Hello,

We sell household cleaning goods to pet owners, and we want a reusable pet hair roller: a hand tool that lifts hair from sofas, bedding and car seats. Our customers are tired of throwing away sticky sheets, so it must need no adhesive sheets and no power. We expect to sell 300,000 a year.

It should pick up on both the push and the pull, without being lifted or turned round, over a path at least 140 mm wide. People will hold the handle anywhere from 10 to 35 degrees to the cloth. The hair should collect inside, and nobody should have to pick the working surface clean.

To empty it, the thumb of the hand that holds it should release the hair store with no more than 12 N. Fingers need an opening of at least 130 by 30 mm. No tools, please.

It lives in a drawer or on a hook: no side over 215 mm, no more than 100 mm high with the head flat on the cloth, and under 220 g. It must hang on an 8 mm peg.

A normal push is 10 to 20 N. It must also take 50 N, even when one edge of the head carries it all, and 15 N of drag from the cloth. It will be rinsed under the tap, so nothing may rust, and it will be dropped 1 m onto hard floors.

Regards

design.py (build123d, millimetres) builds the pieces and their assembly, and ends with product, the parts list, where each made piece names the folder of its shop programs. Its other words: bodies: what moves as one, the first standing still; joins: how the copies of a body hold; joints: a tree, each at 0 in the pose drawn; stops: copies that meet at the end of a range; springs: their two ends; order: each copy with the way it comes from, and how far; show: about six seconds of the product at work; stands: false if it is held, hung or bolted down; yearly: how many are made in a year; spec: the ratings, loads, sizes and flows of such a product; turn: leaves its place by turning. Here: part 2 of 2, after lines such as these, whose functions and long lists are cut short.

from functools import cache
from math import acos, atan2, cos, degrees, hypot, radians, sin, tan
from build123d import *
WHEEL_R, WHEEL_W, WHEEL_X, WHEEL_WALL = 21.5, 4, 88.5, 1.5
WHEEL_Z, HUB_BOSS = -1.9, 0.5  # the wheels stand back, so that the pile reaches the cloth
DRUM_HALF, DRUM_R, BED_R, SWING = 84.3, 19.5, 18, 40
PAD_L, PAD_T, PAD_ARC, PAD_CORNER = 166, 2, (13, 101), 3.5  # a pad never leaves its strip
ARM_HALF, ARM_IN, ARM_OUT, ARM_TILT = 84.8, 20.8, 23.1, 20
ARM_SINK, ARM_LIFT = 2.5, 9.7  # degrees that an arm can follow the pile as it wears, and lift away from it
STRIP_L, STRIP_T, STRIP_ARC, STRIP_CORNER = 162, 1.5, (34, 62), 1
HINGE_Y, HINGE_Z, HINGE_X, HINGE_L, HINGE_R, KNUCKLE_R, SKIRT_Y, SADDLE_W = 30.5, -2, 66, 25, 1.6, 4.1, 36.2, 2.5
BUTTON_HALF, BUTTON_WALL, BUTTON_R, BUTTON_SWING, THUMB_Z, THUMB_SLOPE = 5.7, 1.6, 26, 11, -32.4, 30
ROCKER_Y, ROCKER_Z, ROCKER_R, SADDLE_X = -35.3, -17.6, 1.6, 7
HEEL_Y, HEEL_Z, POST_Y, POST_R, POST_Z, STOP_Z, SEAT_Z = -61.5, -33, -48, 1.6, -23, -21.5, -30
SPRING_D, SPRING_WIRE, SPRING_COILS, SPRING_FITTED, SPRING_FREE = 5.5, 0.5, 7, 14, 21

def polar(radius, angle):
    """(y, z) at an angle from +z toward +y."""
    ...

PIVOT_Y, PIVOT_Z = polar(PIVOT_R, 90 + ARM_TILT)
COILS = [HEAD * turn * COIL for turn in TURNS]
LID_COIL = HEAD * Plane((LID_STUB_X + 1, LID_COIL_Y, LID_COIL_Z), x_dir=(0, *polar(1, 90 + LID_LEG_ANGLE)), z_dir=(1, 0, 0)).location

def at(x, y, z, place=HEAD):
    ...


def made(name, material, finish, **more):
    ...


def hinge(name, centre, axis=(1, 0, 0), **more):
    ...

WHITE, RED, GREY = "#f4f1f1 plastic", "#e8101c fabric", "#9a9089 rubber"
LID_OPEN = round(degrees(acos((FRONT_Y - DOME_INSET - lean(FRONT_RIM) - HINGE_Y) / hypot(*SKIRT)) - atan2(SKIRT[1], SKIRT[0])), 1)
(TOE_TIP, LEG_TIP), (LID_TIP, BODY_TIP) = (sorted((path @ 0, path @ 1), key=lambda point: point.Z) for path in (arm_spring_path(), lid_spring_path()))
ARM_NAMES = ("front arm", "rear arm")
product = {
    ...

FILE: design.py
    "pieces": {
        **made("Body", "ABS", WHITE), **made("Handle cover", "ABS", WHITE), **made("Lid", "ABS", WHITE),
        **made("Drum", "ABS", WHITE), **made("Arm", "ABS", WHITE),
        **made("Wheel", "acetal (POM)", WHITE), **made("Button", "acetal (POM)", WHITE),
        **made("Blade", "TPE", GREY),
        **made("Pad", "fabric", RED), **made("Strip", "fabric", RED),  # nylon pile cloth with a set lean
        **made("Arm spring", "stainless spring steel 301", "blackened steel", flexible=True),
        **made("Lid spring", "stainless spring steel 301", "stainless steel", flexible=True),
        **made("Button spring", "stainless steel 304", "stainless steel"),
    },
    "bodies": {
        "frame": ["Body-1", "Handle cover-1"],
        "drum": ["Drum-1", "Pad-1", "Pad-2", "Blade-1", "Blade-2"],
        "front arm": ["Arm-1", "Strip-1"], "rear arm": ["Arm-2", "Strip-2"],
        "right wheel": ["Wheel-1"], "left wheel": ["Wheel-2"],
        "lid": ["Lid-1"], "button": ["Button-1"],
    },
    "joins": [
        ["Handle cover-1", "Body-1", "press"], ["Handle cover-1", "Body-1", "snap"],  # four ribbed pegs, and the hook at the neck
        *[[f"Pad-{n}", "Drum-1", "glue"] for n in (1, 2)],
        *[[f"Strip-{n}", f"Arm-{n}", "glue"] for n in (1, 2)],
        *[[f"Blade-{n}", "Drum-1", "snap"] for n in (1, 2)],
        *[[copy, "Body-1", "snap"] for copy in ("Drum-1", "Arm-1", "Arm-2", "Wheel-1", "Wheel-2", "Lid-1")],  # snapped into bearings, where they turn
    ],
    "joints": [
        hinge("drum", at(0, 0, 0), range=[0, 2 * SWING], holds_by=["Strip-1", "Pad-1"]),
        hinge("front arm", at(0, PIVOT_Y, PIVOT_Z), (-1, 0, 0), range=[-ARM_SINK, ARM_LIFT]),
        hinge("rear arm", at(0, -PIVOT_Y, PIVOT_Z), range=[-ARM_SINK, ARM_LIFT]),
        hinge("right wheel", at(WHEEL_X + WHEEL_W / 2, 0, WHEEL_Z)),
        hinge("left wheel", at(-WHEEL_X - WHEEL_W / 2, 0, WHEEL_Z)),
        hinge("button", at(0, ROCKER_Y, ROCKER_Z), (-1, 0, 0), range=[0, BUTTON_SWING]),
        hinge("lid", at(0, HINGE_Y, HINGE_Z), range=[0, LID_OPEN], after={"button": BUTTON_SWING}, lifted=True),
    ],
    "stops": [
        *[{"joint": "drum", "at": end, "between": ["Drum-1", "Body-1"]} for end in (0, 2 * SWING)],
        *[{"joint": name, "at": end, "between": [f"Arm-{n}", "Body-1"]} for n, name in enumerate(ARM_NAMES, 1) for end in (-ARM_SINK, ARM_LIFT)],
        {"joint": "button", "at": 0, "between": ["Button-1", "Body-1"]},
        {"joint": "button", "at": BUTTON_SWING, "between": ["Button-1", "Handle cover-1"]},
        *[{"joint": "lid", "at": end, "between": ["Lid-1", "Body-1"]} for end in (0, LID_OPEN)],
    ],
    "springs": [
        *[{"copy": f"Arm spring-{n + 1}", "from": ["frame", at(*TOE_TIP, place)], "to": [ARM_NAMES[n], at(*LEG_TIP, place)]} for n, place in enumerate(COILS)],
        {"copy": "Lid spring-1", "from": ["frame", at(*BODY_TIP, LID_COIL)], "to": ["lid", at(*LID_TIP, LID_COIL)]},
        {"copy": "Button spring-1", "from": ["button", at(0, POST_Y, SEAT_Z)], "to": ["frame", at(0, POST_Y, SEAT_Z + SPRING_FITTED)]},
    ],
    "order": [
        {"group": "drum", "steps": [
            {"put": ["Drum-1"]},
            {"put": ["Pad-1"], "from": [0, *polar(1, SWING + sum(PAD_ARC) / 2)], "travel": 15},
            {"put": ["Pad-2"], "from": [0, *polar(1, SWING - sum(PAD_ARC) / 2)], "travel": 15},
            {"put": ["Blade-1", "Blade-2"], "from": [0, *polar(1, SWING)], "travel": 25}]},
        *[{"group": name, "steps": [
            {"put": [f"Arm-{n}"]},
            {"put": [f"Strip-{n}"], "from": [0, *polar(-1, side * (ARM_TILT + sum(STRIP_ARC) / 2))], "travel": 15},
            {"put": [f"Arm spring-{n}"], "from": [-side, 0, 0], "travel": 30}]} for n, name, side in zip((1, 2), ARM_NAMES, (1, -1))],
        {"put": ["Body-1"]},
        {"put": ["@drum"], "from": [0, 0, 1], "travel": 40},
        {"put": ["@rear arm"], "from": [0, 0, 1], "travel": 40},  # an arm's pins press the two prongs aside
        {"put": ["@front arm"], "from": [0, 0, 1], "travel": 40},
        {"put": ["Wheel-1"], "from": [1, 0, 0], "travel": 15},
        {"put": ["Wheel-2"], "from": [-1, 0, 0], "travel": 15},
        {"put": ["Lid spring-1"], "path": [[9, 0, 0], [0, 25, 0]]},
        {"put": ["Lid-1"], "turn": {"at": at(0, HINGE_Y, HINGE_Z), "axis": [1, 0, 0], "angle": 90}, "path": [[0, 0, 6], [0, 30, 0]]},
        {"put": ["Button-1"], "turn": {"at": at(0, ROCKER_Y, ROCKER_Z), "axis": [-1, 0, 0], "angle": BUTTON_SWING}, "from": [0, 0, 1], "travel": 30},
        {"put": ["Button spring-1"], "from": [0, 0, 1], "travel": 20},
        {"put": ["Handle cover-1"], "from": [0, 0, 1], "travel": 35},
    ],
    "show": [
        {"move": {"drum": 2 * SWING, "right wheel": 180, "left wheel": 180}, "seconds": 0.9},
        {"move": {"drum": 0, "right wheel": 0, "left wheel": 0}, "seconds": 0.9},
        {"move": {"drum": 2 * SWING, "right wheel": 180, "left wheel": 180}, "seconds": 0.7},
        {"move": {"drum": 0, "right wheel": 0, "left wheel": 0}, "seconds": 0.7},
        {"move": {"button": BUTTON_SWING}, "seconds": 0.4},
        {"move": {"lid": LID_OPEN}, "seconds": 1.2},
        {"move": {"lid": 0}, "seconds": 1},
        {"move": {"button": 0}, "seconds": 0.3},
    ],
    "spec": {"size": [193, 182, 88], "grams": 195, "loads": [  # the cloth's drag, and a hand's full push on the wheels or on one sole
        {"joint": "drum", "newtons": 15},
        *[{"on": copy, "newtons": newtons, "way": [0, 0, -1]} for copy, newtons in (("Wheel-1", 25), ("Wheel-2", 25), ("Arm-1", 50))]]},
}
